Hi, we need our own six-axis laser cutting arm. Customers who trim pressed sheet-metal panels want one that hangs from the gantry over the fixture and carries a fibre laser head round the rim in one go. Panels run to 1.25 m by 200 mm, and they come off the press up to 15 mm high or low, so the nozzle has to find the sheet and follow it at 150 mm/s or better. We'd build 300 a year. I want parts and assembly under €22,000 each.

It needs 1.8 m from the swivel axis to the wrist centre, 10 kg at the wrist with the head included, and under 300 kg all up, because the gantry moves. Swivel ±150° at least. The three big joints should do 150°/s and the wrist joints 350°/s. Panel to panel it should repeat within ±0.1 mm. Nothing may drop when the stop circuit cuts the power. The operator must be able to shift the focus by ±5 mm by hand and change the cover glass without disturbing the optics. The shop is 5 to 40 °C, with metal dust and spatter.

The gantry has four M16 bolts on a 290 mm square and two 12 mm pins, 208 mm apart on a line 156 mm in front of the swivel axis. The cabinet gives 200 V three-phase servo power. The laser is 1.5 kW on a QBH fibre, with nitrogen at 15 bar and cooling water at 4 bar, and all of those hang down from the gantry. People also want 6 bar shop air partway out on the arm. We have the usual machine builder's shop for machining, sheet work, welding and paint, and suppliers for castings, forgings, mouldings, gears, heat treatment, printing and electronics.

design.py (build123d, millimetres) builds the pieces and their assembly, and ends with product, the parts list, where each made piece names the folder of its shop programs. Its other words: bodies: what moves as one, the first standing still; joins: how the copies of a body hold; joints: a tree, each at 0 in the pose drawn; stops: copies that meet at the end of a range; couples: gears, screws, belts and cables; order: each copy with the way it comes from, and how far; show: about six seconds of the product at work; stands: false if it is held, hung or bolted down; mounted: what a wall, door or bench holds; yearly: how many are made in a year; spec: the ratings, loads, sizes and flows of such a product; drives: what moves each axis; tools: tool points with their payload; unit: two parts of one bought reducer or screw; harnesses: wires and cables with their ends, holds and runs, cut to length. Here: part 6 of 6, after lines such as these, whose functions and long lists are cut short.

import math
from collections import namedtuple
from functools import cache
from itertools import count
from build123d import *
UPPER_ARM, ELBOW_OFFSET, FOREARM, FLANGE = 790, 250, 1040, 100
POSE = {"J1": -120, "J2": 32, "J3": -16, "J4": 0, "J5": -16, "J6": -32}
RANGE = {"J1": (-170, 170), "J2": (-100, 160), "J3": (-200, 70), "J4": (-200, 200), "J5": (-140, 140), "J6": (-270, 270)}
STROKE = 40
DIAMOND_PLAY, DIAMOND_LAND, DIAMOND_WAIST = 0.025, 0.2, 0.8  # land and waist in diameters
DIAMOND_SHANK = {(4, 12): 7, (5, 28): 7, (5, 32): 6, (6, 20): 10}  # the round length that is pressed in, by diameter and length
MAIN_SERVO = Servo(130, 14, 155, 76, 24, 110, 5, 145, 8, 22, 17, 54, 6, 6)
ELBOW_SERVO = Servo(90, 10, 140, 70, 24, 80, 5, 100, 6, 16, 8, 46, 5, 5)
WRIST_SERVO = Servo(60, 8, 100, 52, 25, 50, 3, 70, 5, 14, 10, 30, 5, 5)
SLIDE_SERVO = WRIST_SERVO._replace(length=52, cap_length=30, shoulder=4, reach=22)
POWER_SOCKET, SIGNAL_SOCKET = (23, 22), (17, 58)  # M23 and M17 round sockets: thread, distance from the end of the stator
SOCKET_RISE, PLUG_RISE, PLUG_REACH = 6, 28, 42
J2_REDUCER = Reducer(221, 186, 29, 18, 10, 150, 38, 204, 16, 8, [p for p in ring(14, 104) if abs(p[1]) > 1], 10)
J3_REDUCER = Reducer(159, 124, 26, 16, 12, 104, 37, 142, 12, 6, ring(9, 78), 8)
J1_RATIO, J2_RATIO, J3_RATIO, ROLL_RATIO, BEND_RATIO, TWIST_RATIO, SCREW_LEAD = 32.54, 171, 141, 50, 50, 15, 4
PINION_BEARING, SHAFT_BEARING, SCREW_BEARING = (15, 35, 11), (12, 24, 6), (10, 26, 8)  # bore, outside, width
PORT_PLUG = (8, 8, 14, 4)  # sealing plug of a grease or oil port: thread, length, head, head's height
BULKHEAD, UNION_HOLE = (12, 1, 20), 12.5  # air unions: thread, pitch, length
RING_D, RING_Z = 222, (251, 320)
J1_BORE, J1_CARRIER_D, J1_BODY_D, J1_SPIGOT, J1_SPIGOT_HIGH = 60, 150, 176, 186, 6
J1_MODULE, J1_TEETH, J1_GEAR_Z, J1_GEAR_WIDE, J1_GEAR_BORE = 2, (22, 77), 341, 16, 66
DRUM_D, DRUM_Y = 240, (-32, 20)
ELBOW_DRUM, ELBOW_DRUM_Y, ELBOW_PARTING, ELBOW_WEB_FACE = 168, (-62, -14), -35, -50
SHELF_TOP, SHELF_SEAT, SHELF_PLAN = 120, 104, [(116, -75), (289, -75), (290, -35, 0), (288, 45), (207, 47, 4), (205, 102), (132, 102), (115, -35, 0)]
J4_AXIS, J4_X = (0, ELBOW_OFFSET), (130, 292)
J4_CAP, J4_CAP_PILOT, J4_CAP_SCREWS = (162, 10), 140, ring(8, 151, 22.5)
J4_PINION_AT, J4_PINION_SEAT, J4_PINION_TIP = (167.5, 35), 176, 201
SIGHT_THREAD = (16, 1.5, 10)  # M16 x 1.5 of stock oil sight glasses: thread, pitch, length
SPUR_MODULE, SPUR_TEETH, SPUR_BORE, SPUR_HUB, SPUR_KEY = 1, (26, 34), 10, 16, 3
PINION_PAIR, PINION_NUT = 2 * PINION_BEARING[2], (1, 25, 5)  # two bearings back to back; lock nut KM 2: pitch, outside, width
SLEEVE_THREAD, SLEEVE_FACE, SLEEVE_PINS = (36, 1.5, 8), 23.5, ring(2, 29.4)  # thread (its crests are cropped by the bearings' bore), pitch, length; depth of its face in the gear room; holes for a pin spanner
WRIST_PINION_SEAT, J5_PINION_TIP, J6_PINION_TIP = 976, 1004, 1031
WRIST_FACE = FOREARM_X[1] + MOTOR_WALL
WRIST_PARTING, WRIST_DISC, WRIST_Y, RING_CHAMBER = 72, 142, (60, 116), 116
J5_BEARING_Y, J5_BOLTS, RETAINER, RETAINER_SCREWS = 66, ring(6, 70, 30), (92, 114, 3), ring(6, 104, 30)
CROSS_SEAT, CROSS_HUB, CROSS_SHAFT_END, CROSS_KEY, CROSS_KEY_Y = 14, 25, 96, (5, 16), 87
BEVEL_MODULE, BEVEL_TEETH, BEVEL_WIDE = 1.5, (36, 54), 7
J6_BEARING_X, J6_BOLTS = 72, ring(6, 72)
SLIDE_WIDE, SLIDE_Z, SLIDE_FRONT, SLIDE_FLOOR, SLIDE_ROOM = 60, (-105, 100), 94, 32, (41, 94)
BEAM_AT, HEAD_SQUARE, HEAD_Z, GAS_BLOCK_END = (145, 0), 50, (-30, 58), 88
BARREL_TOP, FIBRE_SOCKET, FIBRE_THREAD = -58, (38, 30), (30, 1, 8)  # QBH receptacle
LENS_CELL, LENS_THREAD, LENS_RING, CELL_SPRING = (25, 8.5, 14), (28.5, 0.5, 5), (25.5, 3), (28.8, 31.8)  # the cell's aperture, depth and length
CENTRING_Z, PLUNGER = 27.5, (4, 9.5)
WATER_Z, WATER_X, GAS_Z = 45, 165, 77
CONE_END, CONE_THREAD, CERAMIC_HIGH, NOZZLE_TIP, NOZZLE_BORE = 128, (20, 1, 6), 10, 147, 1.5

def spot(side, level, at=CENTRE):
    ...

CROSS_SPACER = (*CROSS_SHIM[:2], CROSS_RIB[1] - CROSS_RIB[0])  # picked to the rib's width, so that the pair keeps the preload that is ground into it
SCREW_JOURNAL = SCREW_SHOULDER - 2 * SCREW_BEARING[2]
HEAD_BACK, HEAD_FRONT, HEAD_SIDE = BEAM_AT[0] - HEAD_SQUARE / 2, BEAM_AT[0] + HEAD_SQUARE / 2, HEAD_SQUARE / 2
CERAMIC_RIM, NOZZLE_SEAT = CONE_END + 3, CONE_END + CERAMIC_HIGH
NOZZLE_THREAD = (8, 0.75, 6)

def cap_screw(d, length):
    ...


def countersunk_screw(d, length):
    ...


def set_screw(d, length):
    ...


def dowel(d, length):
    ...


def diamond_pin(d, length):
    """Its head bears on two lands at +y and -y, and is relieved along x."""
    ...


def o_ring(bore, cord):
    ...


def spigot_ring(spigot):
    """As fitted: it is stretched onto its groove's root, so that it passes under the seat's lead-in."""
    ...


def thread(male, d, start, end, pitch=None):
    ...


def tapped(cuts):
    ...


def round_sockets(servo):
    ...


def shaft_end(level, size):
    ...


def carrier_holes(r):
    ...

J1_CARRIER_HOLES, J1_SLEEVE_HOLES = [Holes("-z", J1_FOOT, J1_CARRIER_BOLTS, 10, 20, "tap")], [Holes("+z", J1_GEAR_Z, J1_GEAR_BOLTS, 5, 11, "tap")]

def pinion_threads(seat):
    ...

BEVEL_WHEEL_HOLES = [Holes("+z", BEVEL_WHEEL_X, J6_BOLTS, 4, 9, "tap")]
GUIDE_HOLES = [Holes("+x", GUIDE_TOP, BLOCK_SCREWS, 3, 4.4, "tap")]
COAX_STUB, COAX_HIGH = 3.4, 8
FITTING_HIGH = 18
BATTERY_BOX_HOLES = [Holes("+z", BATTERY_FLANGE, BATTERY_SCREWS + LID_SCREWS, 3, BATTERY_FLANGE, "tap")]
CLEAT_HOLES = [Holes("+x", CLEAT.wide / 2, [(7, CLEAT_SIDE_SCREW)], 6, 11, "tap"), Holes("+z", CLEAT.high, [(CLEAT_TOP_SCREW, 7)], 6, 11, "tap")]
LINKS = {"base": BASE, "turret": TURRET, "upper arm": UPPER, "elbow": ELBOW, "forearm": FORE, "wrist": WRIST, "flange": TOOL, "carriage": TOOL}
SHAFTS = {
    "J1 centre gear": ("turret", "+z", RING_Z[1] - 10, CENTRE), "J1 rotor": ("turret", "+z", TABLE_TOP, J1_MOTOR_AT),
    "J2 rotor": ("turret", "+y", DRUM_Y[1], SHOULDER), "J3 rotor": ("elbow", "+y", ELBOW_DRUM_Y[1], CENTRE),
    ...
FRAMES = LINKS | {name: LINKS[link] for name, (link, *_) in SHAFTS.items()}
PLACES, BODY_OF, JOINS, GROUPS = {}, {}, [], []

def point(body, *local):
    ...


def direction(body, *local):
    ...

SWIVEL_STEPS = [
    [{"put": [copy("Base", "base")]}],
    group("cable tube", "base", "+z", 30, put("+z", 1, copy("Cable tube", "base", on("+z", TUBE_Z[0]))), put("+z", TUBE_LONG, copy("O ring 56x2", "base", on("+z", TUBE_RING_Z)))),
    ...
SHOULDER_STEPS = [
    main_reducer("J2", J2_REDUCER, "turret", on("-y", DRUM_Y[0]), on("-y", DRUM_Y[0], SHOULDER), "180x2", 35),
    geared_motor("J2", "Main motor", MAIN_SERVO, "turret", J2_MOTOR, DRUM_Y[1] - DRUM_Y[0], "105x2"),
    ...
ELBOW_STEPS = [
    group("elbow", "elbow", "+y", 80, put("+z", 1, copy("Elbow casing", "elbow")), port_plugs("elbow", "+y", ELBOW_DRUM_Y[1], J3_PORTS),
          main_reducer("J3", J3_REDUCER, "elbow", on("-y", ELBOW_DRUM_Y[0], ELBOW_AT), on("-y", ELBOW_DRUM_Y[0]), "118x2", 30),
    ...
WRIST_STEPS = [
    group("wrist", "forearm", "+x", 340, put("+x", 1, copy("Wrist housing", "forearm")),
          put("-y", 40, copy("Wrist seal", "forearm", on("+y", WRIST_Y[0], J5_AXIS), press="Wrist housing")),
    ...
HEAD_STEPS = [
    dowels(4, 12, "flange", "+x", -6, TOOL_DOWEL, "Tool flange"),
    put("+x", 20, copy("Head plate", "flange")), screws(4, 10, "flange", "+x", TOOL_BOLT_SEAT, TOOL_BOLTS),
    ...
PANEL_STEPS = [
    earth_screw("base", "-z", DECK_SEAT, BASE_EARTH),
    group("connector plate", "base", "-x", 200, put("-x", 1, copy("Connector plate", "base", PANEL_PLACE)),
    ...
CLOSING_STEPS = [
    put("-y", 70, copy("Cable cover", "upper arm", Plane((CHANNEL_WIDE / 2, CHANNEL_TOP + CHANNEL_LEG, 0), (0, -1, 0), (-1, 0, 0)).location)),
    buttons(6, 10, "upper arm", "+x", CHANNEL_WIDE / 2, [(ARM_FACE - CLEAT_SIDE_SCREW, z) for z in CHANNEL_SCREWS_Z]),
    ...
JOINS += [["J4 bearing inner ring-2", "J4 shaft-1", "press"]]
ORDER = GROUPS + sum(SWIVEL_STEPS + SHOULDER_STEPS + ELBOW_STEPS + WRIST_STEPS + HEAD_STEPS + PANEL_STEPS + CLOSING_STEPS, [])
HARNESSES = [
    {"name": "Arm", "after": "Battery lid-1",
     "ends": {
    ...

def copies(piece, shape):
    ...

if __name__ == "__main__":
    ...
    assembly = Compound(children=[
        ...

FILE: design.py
        *copies("Cap screw M12x25", cap_screw(12, 25)),  # Cap screw M12x25
        *copies("Cap screw M12x40", cap_screw(12, 40)),  # Cap screw M12x40
        *copies("Set screw M4x10", set_screw(4, 10)),  # Set screw M4x10
        *copies("Set screw M6x16", set_screw(6, 16)),  # Set screw M6x16
        *copies("Countersunk screw M3x10", countersunk_screw(3, 10)),  # Countersunk screw M3x10
        *copies("Dowel 3x8", dowel(3, 8)),  # Dowel 3x8
        *copies("Dowel 4x12", dowel(4, 12)),  # Dowel 4x12
        *copies("Dowel 5x28", dowel(5, 28)),  # Dowel 5x28
        *copies("Dowel 5x32", dowel(5, 32)),  # Dowel 5x32
        *copies("Dowel 6x20", dowel(6, 20)),  # Dowel 6x20
        *copies("Diamond pin 4x12", diamond_pin(4, 12)),  # Diamond pin 4x12
        *copies("Diamond pin 5x28", diamond_pin(5, 28)),  # Diamond pin 5x28
        *copies("Diamond pin 5x32", diamond_pin(5, 32)),  # Diamond pin 5x32
        *copies("Diamond pin 6x20", diamond_pin(6, 20)),  # Diamond pin 6x20
        *copies("O ring 19x1.5", o_ring(19, 1.5)),  # O ring 19x1.5
        *copies("O ring 56x2", spigot_ring(J1_BORE)),  # O ring 56x2

        *copies("O ring 57x2", o_ring(57, 2)),  # O ring 57x2
        *copies("O ring 75x2", spigot_ring(ELBOW_SERVO.pilot)),  # O ring 75x2
        *copies("O ring 105x2", spigot_ring(MAIN_SERVO.pilot)),  # O ring 105x2
        *copies("O ring 110x2", spigot_ring(RING_CHAMBER)),  # O ring 110x2
        *copies("O ring 118x2", spigot_ring(J3_REDUCER.spigot)),  # O ring 118x2
        *copies("O ring 134x2", spigot_ring(J4_CAP_PILOT)),  # O ring 134x2
        *copies("O ring 180x2", spigot_ring(J1_SPIGOT)),  # O ring 180x2
    ])

# ---------------------------------------------------------------- the product
ALUMINIUM, CAST_ALUMINIUM, SHEET_STEEL = "aluminium 6061-T6", "aluminium A356", "steel DC01"
GEAR_STEEL, SHAFT_STEEL, PLATE_STEEL = "case-hardening steel 16MnCr5", "alloy steel 42CrMo4", "structural steel S355"
BLACK, GRAPHITE, PALE = "#1d1d1f paint", "#353537 paint", "#e9e9e7 paint"
SILVER, BRIGHT, BLACKENED, ZINC = "aluminium", "steel", "blackened steel", "zinc steel"
MADE = {
    "Base": ("cast iron", BLACK),
    "Connector plate": (PLATE_STEEL, PALE),
    "Base stay": (PLATE_STEEL, ZINC),
    "Cable stay": (PLATE_STEEL, ZINC),
    "Cable tube": ("steel C45", BLACKENED),
    "Yield pin": (PLATE_STEEL, BLACKENED),
    "Stop block": (SHAFT_STEEL, BLACKENED),
    "Stop post": ("aluminium 7075-T6", BLACK),
    "J1 pinion": (GEAR_STEEL, BRIGHT),
    "Centre gear": (SHAFT_STEEL, BRIGHT),
    "Spur pinion": (GEAR_STEEL, BRIGHT),
    "Drive pinion": (GEAR_STEEL, BRIGHT),
    "Spur wheel": (GEAR_STEEL, BRIGHT),
    "Turret": ("ductile iron", BLACK),
    "Upper arm": ("ductile iron", BLACK),
    "Shoulder cover": ("aluminium 5052-H32", SILVER),
    "Elbow cover": ("aluminium 5052-H32", BLACK),
    "Cable cover": (SHEET_STEEL, BLACK),
    "Elbow casing": ("ductile iron", BLACK),  # its web would be too near the fatigue limit of A356
    "Motor guard": ("aluminium 5052-H32", BLACK),
    "J4 housing": (CAST_ALUMINIUM, BLACK),
    "J4 sleeve": (ALUMINIUM, SILVER),
    "Wrist sleeve": (ALUMINIUM, SILVER),
    "J4 cap": (ALUMINIUM, BLACK),
    "J4 shaft": (SHAFT_STEEL, BLACKENED),
    "Forearm": (CAST_ALUMINIUM, BLACK),
    "Forearm cover": (CAST_ALUMINIUM, BLACK),
    "Motor plate": (ALUMINIUM, BLACK),
    "Motor bridge": (ALUMINIUM, SILVER),
    "J6 gear case": (ALUMINIUM, SILVER),
    "J6 motor plate": (ALUMINIUM, SILVER),
    "Drive shaft": (SHAFT_STEEL, BRIGHT),
    "Bearing keeper": (PLATE_STEEL, BLACKENED),
    "Wrist housing": (CAST_ALUMINIUM, BLACK),
    "Oil cover": (ALUMINIUM, BLACK),
    "Oil gasket": ("rubber NBR", "black rubber"),
    "Wrist cap": (ALUMINIUM, BLACK),
    "J5 retainer": (PLATE_STEEL, BLACKENED),
    "J5 hub": ("steel C45", BLACKENED),
    "J5 shim": ("stainless spring steel 301", "stainless steel"),
    "Wrist body": (CAST_ALUMINIUM, BLACK),
    "Nose cap": (ALUMINIUM, BLACK),
    "Tool flange": (SHAFT_STEEL, BLACKENED),
    "Head plate": (ALUMINIUM, GRAPHITE),
    "Riser": (ALUMINIUM, GRAPHITE),
    "Slide housing": (ALUMINIUM, GRAPHITE),
    "Slide cover": ("aluminium 5052-H32", GRAPHITE),
    "Felt wiper": ("felt", "dark grey felt"),
    "Motor mount": (ALUMINIUM, GRAPHITE),
    "Carriage": (ALUMINIUM, GRAPHITE),
    "Carriage plate": (ALUMINIUM, GRAPHITE),
    "Sensor box": (ALUMINIUM, GRAPHITE),
    "Saddle": (ALUMINIUM, SILVER),
    "Head body": (ALUMINIUM, SILVER),
    "Gas block": (ALUMINIUM, SILVER),
    "Window drawer": (ALUMINIUM, SILVER),
    "Collimator barrel": (ALUMINIUM, SILVER),
    "Collimator cell": ("brass C360", "brass"),
    "Focus cell": ("brass C360", "brass"),
    "Focus knob": ("stainless steel 303", "stainless steel"),
    "Sensor cone": ("stainless steel 303", "stainless steel"),
    "Ring nut": ("stainless steel 303", "stainless steel"),
    "Nozzle": ("copper", "copper"),
    "Sensor board": ("FR4", "green plastic"),
}
PLANNED_THREADS = {
    **dict.fromkeys(("J4 sleeve", "Wrist sleeve"), [thread(True, SLEEVE_THREAD[0], (0, 0, SLEEVE_FACE), (0, 0, SLEEVE_FACE + SLEEVE_THREAD[2] + 0.5), SLEEVE_THREAD[1])]),
    "Collimator barrel": [thread(False, FIBRE_THREAD[0], (0, 0, BARREL_TOP), (0, 0, BARREL_TOP + FIBRE_THREAD[2] + 1), FIBRE_THREAD[1])],
    **dict.fromkeys(("Collimator cell", "Focus cell"), [thread(False, LENS_THREAD[0], (0, 0, 0), (0, 0, LENS_THREAD[2]), LENS_THREAD[1])]),
    "Sensor cone": [thread(True, CONE_THREAD[0], (0, 0, CONE_END), (0, 0, CONE_END - CONE_THREAD[2]), CONE_THREAD[1])],
    "Ring nut": [thread(False, CONE_THREAD[0], (0, 0, CONE_END - 5), (0, 0, CONE_END + 1), CONE_THREAD[1])],
    "Nozzle": [thread(True, NOZZLE_THREAD[0], (0, 0, NOZZLE_SEAT - NOZZLE_THREAD[2]), (0, 0, NOZZLE_SEAT - 1.2), NOZZLE_THREAD[1])],
}
MAIN_MOTOR = "AC servo motor 130, 200 V 2.5 kW, 8 N m (32 peak), 5000 rpm at most, with shaft seal, 24 V brake and absolute encoder"
ELBOW_MOTOR = "AC servo motor 90, 200 V 1 kW, 4 N m (12 peak), 5000 rpm, with shaft seal, 24 V brake and absolute encoder"
WRIST_MOTOR = "AC servo motor 60, 200 V 400 W, 1.27 N m (3.8 peak), 6000 rpm, with 24 V brake and absolute encoder, IP65, M12 sockets"
SMALL_MOTOR = "AC servo motor 60, 200 V 200 W, 0.64 N m (1.9 peak), 3000 rpm, with 24 V brake and absolute encoder, IP65, M12 sockets"
J1_UNIT = "hollow cycloidal reducer size 50, 32.54:1, 490 N m, with main bearings and seal"
# J1's unit is the bright ring, 222 across. Its bearings take 1760 N m of tilt in work and 3530 in an emergency stop; the outstretched arm's weight makes 1290.
# The controller's ramps keep to that, and so ask about 1450 N m of J2 at most; the rest of its peak is not for programmed moves.
J2_UNIT = "cycloidal reducer size 125, 171:1, 1225 N m, with main bearings and seal"
J3_UNIT = "cycloidal reducer size 42, 141:1, 412 N m, with main bearings and seal"
J4_UNIT = "hypoid reducer set 50:1, ring 136, lapped pair"
J5_UNIT = "hypoid reducer set 50:1, ring 108, lapped pair"
J6_UNIT = "hypoid reducer set 15:1, ring 60, lapped pair"
SCREW_UNIT, GUIDE_UNIT = "ball screw 12x4 with flanged nut and machined end", "miniature linear guide MGN15, rail 140, two sealed blocks"


def bought(name, finish, grams=None, **more):
    return {"bought": name, "finish": finish, **({"grams": grams} if grams else {}), **more}


def socket_threads(servo):
    foot = servo.size / 2 + SOCKET_RISE
    return [thread(True, d, (foot, 0, z), (foot + 10, 0, z), 1) for d, z in round_sockets(servo)]


BOUGHT = {
    "Main motor stator": bought(MAIN_MOTOR, "#77787b paint", 7400, threads=socket_threads(MAIN_SERVO)),
    "Main motor rotor": bought(MAIN_MOTOR, BRIGHT, 2200, threads=tapped(shaft_end(MAIN_SERVO.reach, MAIN_SERVO.end_screw))),
    "Elbow motor stator": bought(ELBOW_MOTOR, "#77787b paint", 4200, threads=socket_threads(ELBOW_SERVO)),
    "Elbow motor rotor": bought(ELBOW_MOTOR, BRIGHT, 1100, threads=tapped(shaft_end(ELBOW_SERVO.reach, ELBOW_SERVO.end_screw))),
    "Wrist motor stator": bought(WRIST_MOTOR, GRAPHITE, 1350),
    "Wrist motor rotor": bought(WRIST_MOTOR, BRIGHT, 350, threads=tapped(shaft_end(WRIST_SERVO.reach, WRIST_SERVO.end_screw))),
    "Slide motor stator": bought(SMALL_MOTOR, GRAPHITE, 900),
    "Slide motor rotor": bought(SMALL_MOTOR, BRIGHT, 200, threads=tapped(shaft_end(SLIDE_SERVO.reach, SLIDE_SERVO.end_screw))),
    "Power plug": bought("M23 angled power plug, 6 pins, 28 A, 630 V", "nickel", 130, threads=[thread(False, POWER_SOCKET[0], (0, 0, 0), (0, 0, 10.5), 1)]),
    "Encoder plug": bought("M17 angled signal plug, 8 pins", "nickel", 70, threads=[thread(False, SIGNAL_SOCKET[0], (0, 0, 0), (0, 0, 10.5), 1)]),
    "J1 reducer case": bought(J1_UNIT, "stainless steel", 6200),
    "J1 reducer carrier": bought(J1_UNIT, BRIGHT, 8400, threads=tapped(J1_CARRIER_HOLES)),
    "J1 reducer sleeve": bought(J1_UNIT, BRIGHT, 900, threads=tapped(J1_SLEEVE_HOLES)),
    "J2 reducer case": bought(J2_UNIT, BLACKENED, 4400),
    "J2 reducer carrier": bought(J2_UNIT, BLACKENED, 9300, threads=tapped(carrier_holes(J2_REDUCER))),
    "J2 input gear": bought(J2_UNIT, BRIGHT, 220),
    "J3 reducer case": bought(J3_UNIT, BLACKENED, 2200),
    "J3 reducer carrier": bought(J3_UNIT, BLACKENED, 3950, threads=tapped(carrier_holes(J3_REDUCER))),
    "J3 input gear": bought(J3_UNIT, BRIGHT, 170),
    "J4 hypoid pinion": bought(J4_UNIT, BRIGHT, material=GEAR_STEEL, threads=pinion_threads(J4_PINION_SEAT - SHELF_TOP)),
    "J4 hypoid ring": bought(J4_UNIT, BRIGHT, material=GEAR_STEEL),
    "J5 hypoid pinion": bought(J5_UNIT, BRIGHT, material=GEAR_STEEL, threads=pinion_threads(WRIST_PINION_SEAT - WRIST_FACE)),
    "J5 hypoid ring": bought(J5_UNIT, BRIGHT, material=GEAR_STEEL),
    "J6 hypoid pinion": bought(J6_UNIT, BRIGHT, material=GEAR_STEEL, threads=pinion_threads(WRIST_PINION_SEAT - WRIST_FACE)),
    "J6 hypoid ring": bought(J6_UNIT, BRIGHT, material=GEAR_STEEL),
    "Bevel pinion": bought("bevel pinion, module 1.5, 36 teeth, carburised and lapped", BRIGHT, material=GEAR_STEEL, threads=tapped(shaft_end(CROSS_SHAFT_END, 5))),
    "Bevel wheel": bought("bevel wheel, module 1.5, 54 teeth, carburised and lapped", BRIGHT, material=GEAR_STEEL, threads=tapped(BEVEL_WHEEL_HOLES)),
    "J4 bearing inner ring": bought("angular contact ball bearing 71918, 90x125x18", BRIGHT, 250),
    "J4 bearing outer ring": bought("angular contact ball bearing 71918, 90x125x18", BRIGHT, 320),
    "Wrist bearing inner ring": bought("crossed roller bearing 80x96x8", BRIGHT, 50),
    "Wrist bearing outer ring": bought("crossed roller bearing 80x96x8", BRIGHT, 60),
    "Pinion bearing inner ring": bought("angular contact ball bearing 7202 B, 15x35x11, open, for matched pairs", BRIGHT, 16),
    "Pinion bearing outer ring": bought("angular contact ball bearing 7202 B, 15x35x11, open, for matched pairs", BRIGHT, 29),
    "Sealed pinion bearing inner ring": bought("angular contact ball bearing 7202 B 2RS, 15x35x11, sealed and greased for life, for matched pairs", BRIGHT, 16),
    "Sealed pinion bearing outer ring": bought("angular contact ball bearing 7202 B 2RS, 15x35x11, sealed and greased for life, for matched pairs", BRIGHT, 29),
    "Shaft bearing inner ring": bought("BEARING 6901", BRIGHT),
    "Shaft bearing outer ring": bought("BEARING 6901", BRIGHT),
    "Screw bearing inner ring": bought("sealed angular contact ball bearing 7000, 10x26x8", BRIGHT, 7),
    "Screw bearing outer ring": bought("sealed angular contact ball bearing 7000, 10x26x8", BRIGHT, 12),
    "Tube seal": bought("radial lip seal 55x72x8", "black rubber", material="rubber NBR"),
    "J4 seal": bought("radial lip seal 85x100x7", "black rubber", material="rubber NBR"),
    "Wrist seal": bought("radial lip seal 85x95x4", "black rubber", material="rubber NBR"),
    "Liner seal": bought("radial lip seal 55x63x5", "black rubber", material="rubber NBR"),
    "Pinion seal": bought("radial lip seal 12x22x5", "black rubber", material="rubber NBR"),
    "Key 3x10": bought("parallel key DIN 6885 A 3x3x10", BRIGHT, material="steel C45"),
    "Key 6x22": bought("parallel key DIN 6885 A 6x6x22", BRIGHT, material="steel C45"),
    "End washer M4": bought("shaft end washer 4.3x13x2", ZINC, 2),
    "End washer M6": bought("shaft end washer 6.4x30x2", ZINC, 11),
    "End washer M5": bought("shaft end washer 5.3x20x2", ZINC, 5),
    "Key 5x16": bought("parallel key DIN 6885 A 5x5x16", BRIGHT, material="steel C45"),
    "Pinion shim": bought("shim washer 29x35, 1 thick, in steps of 0.02", BRIGHT, 2),
    "J4 shim": bought("shim washer 115x125, 0.5 thick, in steps of 0.02", BRIGHT, 7),
    "Cross shim": bought("shim washer 15x19, 0.5 thick, in steps of 0.02", BRIGHT, 0.4),
    "Cross spacer": bought(f"ground spacer ring 15x19, {CROSS_SPACER[2]:g} long, in steps of 0.01", BRIGHT, 7),
    "Ring shim": bought("shim washer 80x86, 0.5 thick, in steps of 0.02", BRIGHT, 3),
    "Nose shim": bought("shim washer 91x96, 0.5 thick, in steps of 0.02", BRIGHT, 3),
    "Screw shim": bought("shim washer 22x26, 0.5 thick, in steps of 0.02", BRIGHT, 0.6),
    "J4 spring": bought("nested wave spring 90.5x98.5, free length 7.5, 3.5 kN at 6", BRIGHT, 37),
    "Pinion nut": bought("slotted lock nut KM 2, M15x1", BLACKENED, 10, threads=[thread(False, PINION_BEARING[0], (0, 0, 0), (0, 0, PINION_NUT[2]), PINION_NUT[0])]),
    "Port plug": bought("hexagon socket screw plug M8 with captive NBR seal", BLACKENED, 7, threads=[thread(True, PORT_PLUG[0], (0, 0, 0), (0, 0, -PORT_PLUG[1]))]),
    "Core plug": bought("steel cup plug 48", BLACKENED, 25),
    "Earth washer": bought("earthing contact washer 5.3x12", ZINC, 2),
    "Board spacer": bought("brass spacer 3.2x6x4", "brass", 0.7),
    "Stop pin": bought("ISO2338 8x55", BRIGHT),
    "Slide buffer": bought("urethane buffer pad 34x9x4, 95 Shore A", "black plastic", 1.4),
    **{f"Diamond pin {d}x{length}": bought(f"hardened steel diamond locating pin, press-in shank {d} p6 x {shank}, head {d - DIAMOND_PLAY:g}x{length - shank}", BRIGHT)
       for (d, length), shank in DIAMOND_SHANK.items()},
    "Lock nut": bought("ISO4035 M10x0.75", BLACKENED),
    "Ball screw": bought(SCREW_UNIT, BRIGHT, 112, threads=[thread(True, 10, (0, 0, SCREW_JOURNAL - 6), (0, 0, SCREW_JOURNAL + 1.5), 0.75)]),
    "Ball nut": bought(SCREW_UNIT, BRIGHT, 60),
    "Coupling": bought("clamp hub disc coupling 14 to 8, 2 N m", SILVER, 25),
    "Guide rail": bought(GUIDE_UNIT, BRIGHT, 150),
    "Guide block": bought(GUIDE_UNIT, BRIGHT, 60, threads=tapped(GUIDE_HOLES)),
    "Fibre socket": bought("QBH fibre receptacle, 1.5 kW", "stainless steel", 170, threads=[thread(True, FIBRE_THREAD[0], (0, 0, 0), (0, 0, -FIBRE_THREAD[2]), FIBRE_THREAD[1])]),
    "Collimating lens": bought("fused silica lens 28, f 75, coated for 1070 nm", "clear", 6.5, material="glass"),
    "Focus lens": bought("fused silica lens 28, f 125, coated for 1070 nm", "clear", 6, material="glass"),
    "Cover glass": bought("fused silica protective window 25.4x4", "clear", 4.5, material="glass"),
    "Window seal": bought("spring-energised PTFE face seal 19.5x25.7, 3.5 high when free, 25 bar", "white plastic", 1.5, material="PTFE"),
    "Lens ring": bought("lens retaining ring M28.5x0.5", BLACKENED, 1, threads=[thread(True, LENS_THREAD[0], (0, 0, 0), (0, 0, LENS_RING[1]), LENS_THREAD[1])]),
    "Cell spring": bought("stainless crest-to-crest wave spring 28.8x31.8, free length 16, 5 N at 9.5", "stainless steel", 2),
    "Spring plunger": bought("stainless ball spring plunger M4 with heavy spring, 1 of stroke, 12 to 22 N", "stainless steel", 1, threads=[thread(True, PLUNGER[0], (0, 0, 0), (0, 0, 0.5 - PLUNGER[1]))]),
    "Contact probe": bought("coaxial spring contact probe 2.5x21 in an insulating sleeve", "brass", 0.5),
    "Coax socket": bought("SMA socket with insulated shell, M5 stud", "brass", 3, threads=[thread(True, 5, (0, 0, 0), (0, 0, -COAX_STUB))]),
    "Blanking plug": bought("blanking plug 20", "black plastic", 1.5, material="LDPE"),
    "Ceramic ring": bought("ceramic nozzle holder with contact and face seal", "white plastic", 5, material="ceramic",
                           threads=[thread(False, NOZZLE_THREAD[0], (0, 0, NOZZLE_SEAT), (0, 0, CERAMIC_RIM - 1), NOZZLE_THREAD[1])]),
    "Push fitting": bought("push-in fitting M5 for 6 mm hose, 20 bar", "nickel", 6, threads=[thread(True, 5, (0, 0, 0), (0, 0, -4))]),
    "Air union": bought("bulkhead push-in union for 6 mm hose, 10 bar", "black plastic", 22, threads=[thread(True, BULKHEAD[0], (0, 0, 0), (0, 0, -BULKHEAD[2]), BULKHEAD[1])]),
    "Union nut": bought("bulkhead nut M12x1", "nickel", 4, threads=[thread(False, BULKHEAD[0], (0, 0, 0), (0, 0, 4), BULKHEAD[1])]),
    "Battery box": bought("panel battery case for four R14 cells, 6 V, with 0.5 A resettable fuse", "#38383a plastic", 90, threads=tapped(BATTERY_BOX_HOLES)),
    "Battery lid": bought("lid with contacts for the panel battery case", "#38383a plastic", 22),
    "Cell": bought("alkaline cell LR14, 1.5 V", "copper", 68),
    "Base socket": bought("heavy-duty bulkhead connector housing 16B with two levers, snap-in module frame and leading earth contacts", PALE, 210),
    "Main module": bought("crimp module for a heavy-duty connector, 8 pins, 16 A, 400 V", "light grey plastic", 22),
    "Power module": bought("double crimp module for a heavy-duty connector, 36 pins, 10 A, 250 V", "light grey plastic", 42),
    "Signal module": bought("high-density crimp module for a heavy-duty connector, 36 pins, 4 A, 32 V", "light grey plastic", 14),
    "J2 buffer": bought("stop buffer 60x44x26, urethane 95 Shore A on a steel plate 6 thick", "black plastic", 170),
    "J3 buffer": bought("urethane buffer sleeve 24x48x32, 95 Shore A", "black plastic", 52),
    "Sight glass": bought("oil sight glass M16x1.5 with sealing ring", SILVER, 15, threads=[thread(True, SIGHT_THREAD[0], (0, 0, 0), (0, 0, -SIGHT_THREAD[2]), SIGHT_THREAD[1])]),
    "Conduit clamp": bought("two-part conduit clamp 43", "black plastic", 50, material="PA6"),
    "Shoulder clamp": bought("two-part swivel conduit clamp 43, locked at 20 degrees", "black plastic", 50, material="PA6"),
    "Arm clamp": bought("two-part swivel conduit clamp 43, locked at 50 degrees", "black plastic", 50, material="PA6"),
    "Cable cleat": bought("two-part cable cleat 14 with M6 inserts", "black plastic", 80, material="PA6", threads=tapped(CLEAT_HOLES)),
    "Elbow clamp": bought("two-part cable clamp 14", "black plastic", 18, material="PA6"),
    "Forearm clamp": bought("two-part cable clamp 8", "black plastic", 14, material="PA6"),
    "Head socket": bought("metal surface housing with M23 signal receptacle, 17 pins, 125 V, and EMC cable gland", GRAPHITE, 70),
    "Head power socket": bought("metal surface housing with M23 power receptacle, 5 pins and leading earth bonded to the housing, 630 V, and cable gland", GRAPHITE, 75),
    "Sensor clamp": bought("two-part cable clamp 4", "black plastic", 3, material="PA6"),
    "Coax clamp": bought("two-part cable clamp 1.8", "black plastic", 3, material="PA6"),
    "Slide clamp": bought("two-part cable clamp 11", "black plastic", 9, material="PA6"),
    "Conduit gland": bought("flanged conduit gland 43", "black plastic", 40, material="PA6"),
    "Grommet": bought("blind grommet 32", "black rubber", material="rubber NBR"),
    "Sensor grommet": bought("slit cable entry grommet for a slot 8x13, grips 3.5 to 4.5", "black rubber", material="silicone"),
    "Coax grommet": bought("slit cable entry grommet for a slot 8x13, grips 1.5 to 2.5", "black rubber", material="silicone"),
}
# Cap screws are class 12.9. Screws, lock nuts and pinion sleeves go in with sealing thread locker, but for the screws of the earth, the battery lid, the drawer, the knob and the centring.
# Metal faces that close a gear room get flange sealant, and the oil gasket is tightened to 0.8 of its thickness; neither is drawn
STANDARDS = {"Cap screw": ("ISO4762", BLACKENED), "Button screw": ("ISO7380", BLACKENED), "Countersunk screw": ("ISO10642", BLACKENED), "Set screw": ("ISO4026", BLACKENED),
             "O ring": ("ORING", "black rubber"), "Dowel": ("ISO2338", BRIGHT)}
for piece in PLACES:
    kind, _, size = piece.rpartition(" ")
    if kind in STANDARDS:
        BOUGHT[piece] = bought(f"{STANDARDS[kind][0]} {size}", ZINC if piece in ("Button screw M6x10", "Button screw M5x12", "Button screw M5x10", "Button screw M5x8", "Button screw M4x8") else STANDARDS[kind][1])

AXES = {"J1": (0, 0, 1), "J2": (0, 1, 0), "J3": (0, 1, 0), "J4": (1, 0, 0), "J5": (0, 1, 0), "J6": (1, 0, 0)}
BEARS_AT = {"J1": sum(RING_Z) / 2, "J2": DRUM_Y[0], "J3": ELBOW_DRUM_Y[0], "J4": J4_X[1] - 9, "J5": J5_BEARING_Y + 4, "J6": J6_BEARING_X + 4 - FLANGE}
FITTING_MOUTH = HEAD_SIDE + FITTING_HIGH - 3
SPUR_RATIO = -SPUR_TEETH[1] / SPUR_TEETH[0]
# Once round the rim of a formed panel, 1400 by 220, with the beam leaning 20 degrees inward: J1 to J6, and the slide as it follows the sheet.
TRIM_PATH = [(-115, 52, -30, 25, -37, -40, 20), (-111, 35, -8, 18, -19, -34, 14), (-95, 27, 0, 0, -7, 0, 8), (-79, 35, -8, -18, -19, 34, 14),
             (-75, 52, -30, -25, -37, 40, 20), (-82, 57, -36, -18, -41, 24, 14), (-95, 55, -32, 0, -42, 0, 8), (-108, 57, -36, 18, -41, -24, 14)]


def cutting_pose(angles, slide, seconds):
    return {"move": {axis: angle - POSE[axis] for axis, angle in zip(AXES, angles)} | {"slide": slide}, "seconds": seconds}


product = {
    "name": "Six-axis fibre laser cutting arm",
    "yearly": 300,
    "pieces": {name: {"folder": name.lower().replace(" ", "_"), "material": material, "finish": finish, **({"threads": PLANNED_THREADS[name]} if name in PLANNED_THREADS else {})}
               for name, (material, finish) in MADE.items()} | BOUGHT,
    "bodies": {body: [name for name, owner in BODY_OF.items() if owner == body] for body in FRAMES},
    "joins": JOINS,
    "joints": [
        *[{"name": name, "type": "hinge", "on": parent, "moves": link, "at": point(link, *(Vector(axis) * BEARS_AT[name])), "axis": direction(link, *axis),
           "range": [end - POSE[name] for end in RANGE[name]]} for (name, axis), parent, link in zip(AXES.items(), LINKS, list(LINKS)[1:])],
        {"name": "slide", "type": "slide", "on": "flange", "moves": "carriage", "at": point("flange", SLIDE_FLOOR + 7, 0, 0), "axis": direction("flange", 0, 0, 1), "range": [-STROKE / 2, STROKE / 2]},
        *[{"name": name, "type": "hinge", "on": link, "moves": name, "at": point(link, *spot(side, level, at)), "axis": direction(link, *spot(side, 1))}
          for name, (link, side, level, at) in SHAFTS.items()],
    ],
    "stops": [{"joint": "slide", "at": way * STROKE / 2, "between": [f"Slide buffer-{k}", f"Stop pin-{k}"]} for k, way in ((1, -1), (2, 1))],
    "couples": [
        {"follows": "J1 centre gear", "drive": "J1", "ratio": -J1_RATIO, "between": ["J1 reducer sleeve-1", "J1 reducer carrier-1"], "unit": True},
        {"follows": "J1 rotor", "drive": "J1 centre gear", "ratio": -J1_TEETH[1] / J1_TEETH[0], "between": ["J1 pinion-1", "Centre gear-1"]},
        {"follows": "J2 rotor", "drive": "J2", "ratio": J2_RATIO, "between": ["J2 input gear-1", "J2 reducer carrier-1"], "unit": True},
        {"follows": "J3 rotor", "drive": "J3", "ratio": -J3_RATIO, "between": ["J3 input gear-1", "J3 reducer carrier-1"], "unit": True},
        {"follows": "J4 pinion", "drive": "J4", "ratio": ROLL_RATIO, "between": ["J4 hypoid pinion-1", "J4 hypoid ring-1"], "unit": True},
        {"follows": "J4 rotor", "drive": "J4 pinion", "ratio": SPUR_RATIO, "between": ["Spur pinion-1", "Spur wheel-1"]},
        {"follows": "J5 pinion", "drive": "J5", "ratio": BEND_RATIO, "between": ["J5 hypoid pinion-1", "J5 hypoid ring-1"], "unit": True},
        {"follows": "J5 rotor", "drive": "J5 pinion", "ratio": SPUR_RATIO, "between": ["Spur pinion-2", "Spur wheel-2"]},
        {"follows": "J6 cross shaft", "drive": "J6", "ratio": -BEVEL_TEETH[1] / BEVEL_TEETH[0], "between": ["Bevel pinion-1", "Bevel wheel-1"]},
        # Bending J5 carries the J6 ring round as well, and the controller makes that good; only J6's own share is coupled
        {"follows": "J6 pinion", "drive": "J6 cross shaft", "ratio": -TWIST_RATIO, "between": ["J6 hypoid pinion-1", "J6 hypoid ring-1"], "unit": True},
        {"follows": "J6 drive shaft", "drive": "J6 pinion", "ratio": SPUR_RATIO, "between": ["Drive pinion-1", "Spur wheel-3"]},
        {"follows": "J6 rotor", "drive": "J6 drive shaft", "ratio": SPUR_RATIO, "between": ["Spur pinion-3", "Spur wheel-4"]},
        {"follows": "slide screw", "drive": "slide", "ratio": -360 / SCREW_LEAD, "between": ["Ball screw-1", "Ball nut-1"], "unit": True},
    ],
    # No rating exceeds motor torque x ratio x efficiency (0.85 cycloidal, 0.55 hypoid, 0.9 ball screw), or the rating of a cycloidal reducer.
    "drives": [{"joint": joint, "by": [f"{kind} stator-{k}", f"{kind} rotor-{k}"], "rated": rated, "peak": peak, "speed": speed, "brake": True, **more}
               for joint, kind, k, rated, peak, speed, more in (
                   ("J1", "Main motor", 1, 490, 1225, 195, {}), ("J2", "Main motor", 2, 1160, 3000, 175, {}), ("J3", "Elbow motor", 1, 412, 1029, 180, {}),
                   ("J4", "Wrist motor", 1, 45, 110, 400, {}), ("J5", "Wrist motor", 2, 45, 90, 400, {}), ("J6", "Wrist motor", 3, 20, 45, 600, {"with": "J5"}),
                   ("slide", "Slide motor", 1, 800, 2000, 200, {}))],
    "tools": [{"on": "Tool flange-1", "at": point("flange", 0, 0, 0), "payload_kg": 10}],
    "harnesses": HARNESSES,
    "order": ORDER,
    "show": [cutting_pose(TRIM_PATH[0], -STROKE / 2, 0.9), *[cutting_pose(row, row[-1], 0.5) | {"steady": True} for row in [*TRIM_PATH, TRIM_PATH[0]]],
             cutting_pose(POSE.values(), 0, 0.9)],
    "stands": False,
    "mounted": ["Base-1"],
    "spec": {
        "grams": 265000,  # the arm's 258 kg, and an estimate of 7 kg for slide and head
        "flows": [{"of": "nitrogen", "bar": 15, "in": point("carriage", BEAM_AT[0], FITTING_MOUTH, GAS_Z), "out": point("carriage", *BEAM_AT, NOZZLE_TIP - 1)},
                  {"of": "water", "bar": 4, "in": point("carriage", WATER_X, FITTING_MOUTH, WATER_Z), "out": point("carriage", WATER_X, -FITTING_MOUTH, WATER_Z)}],
    },
}
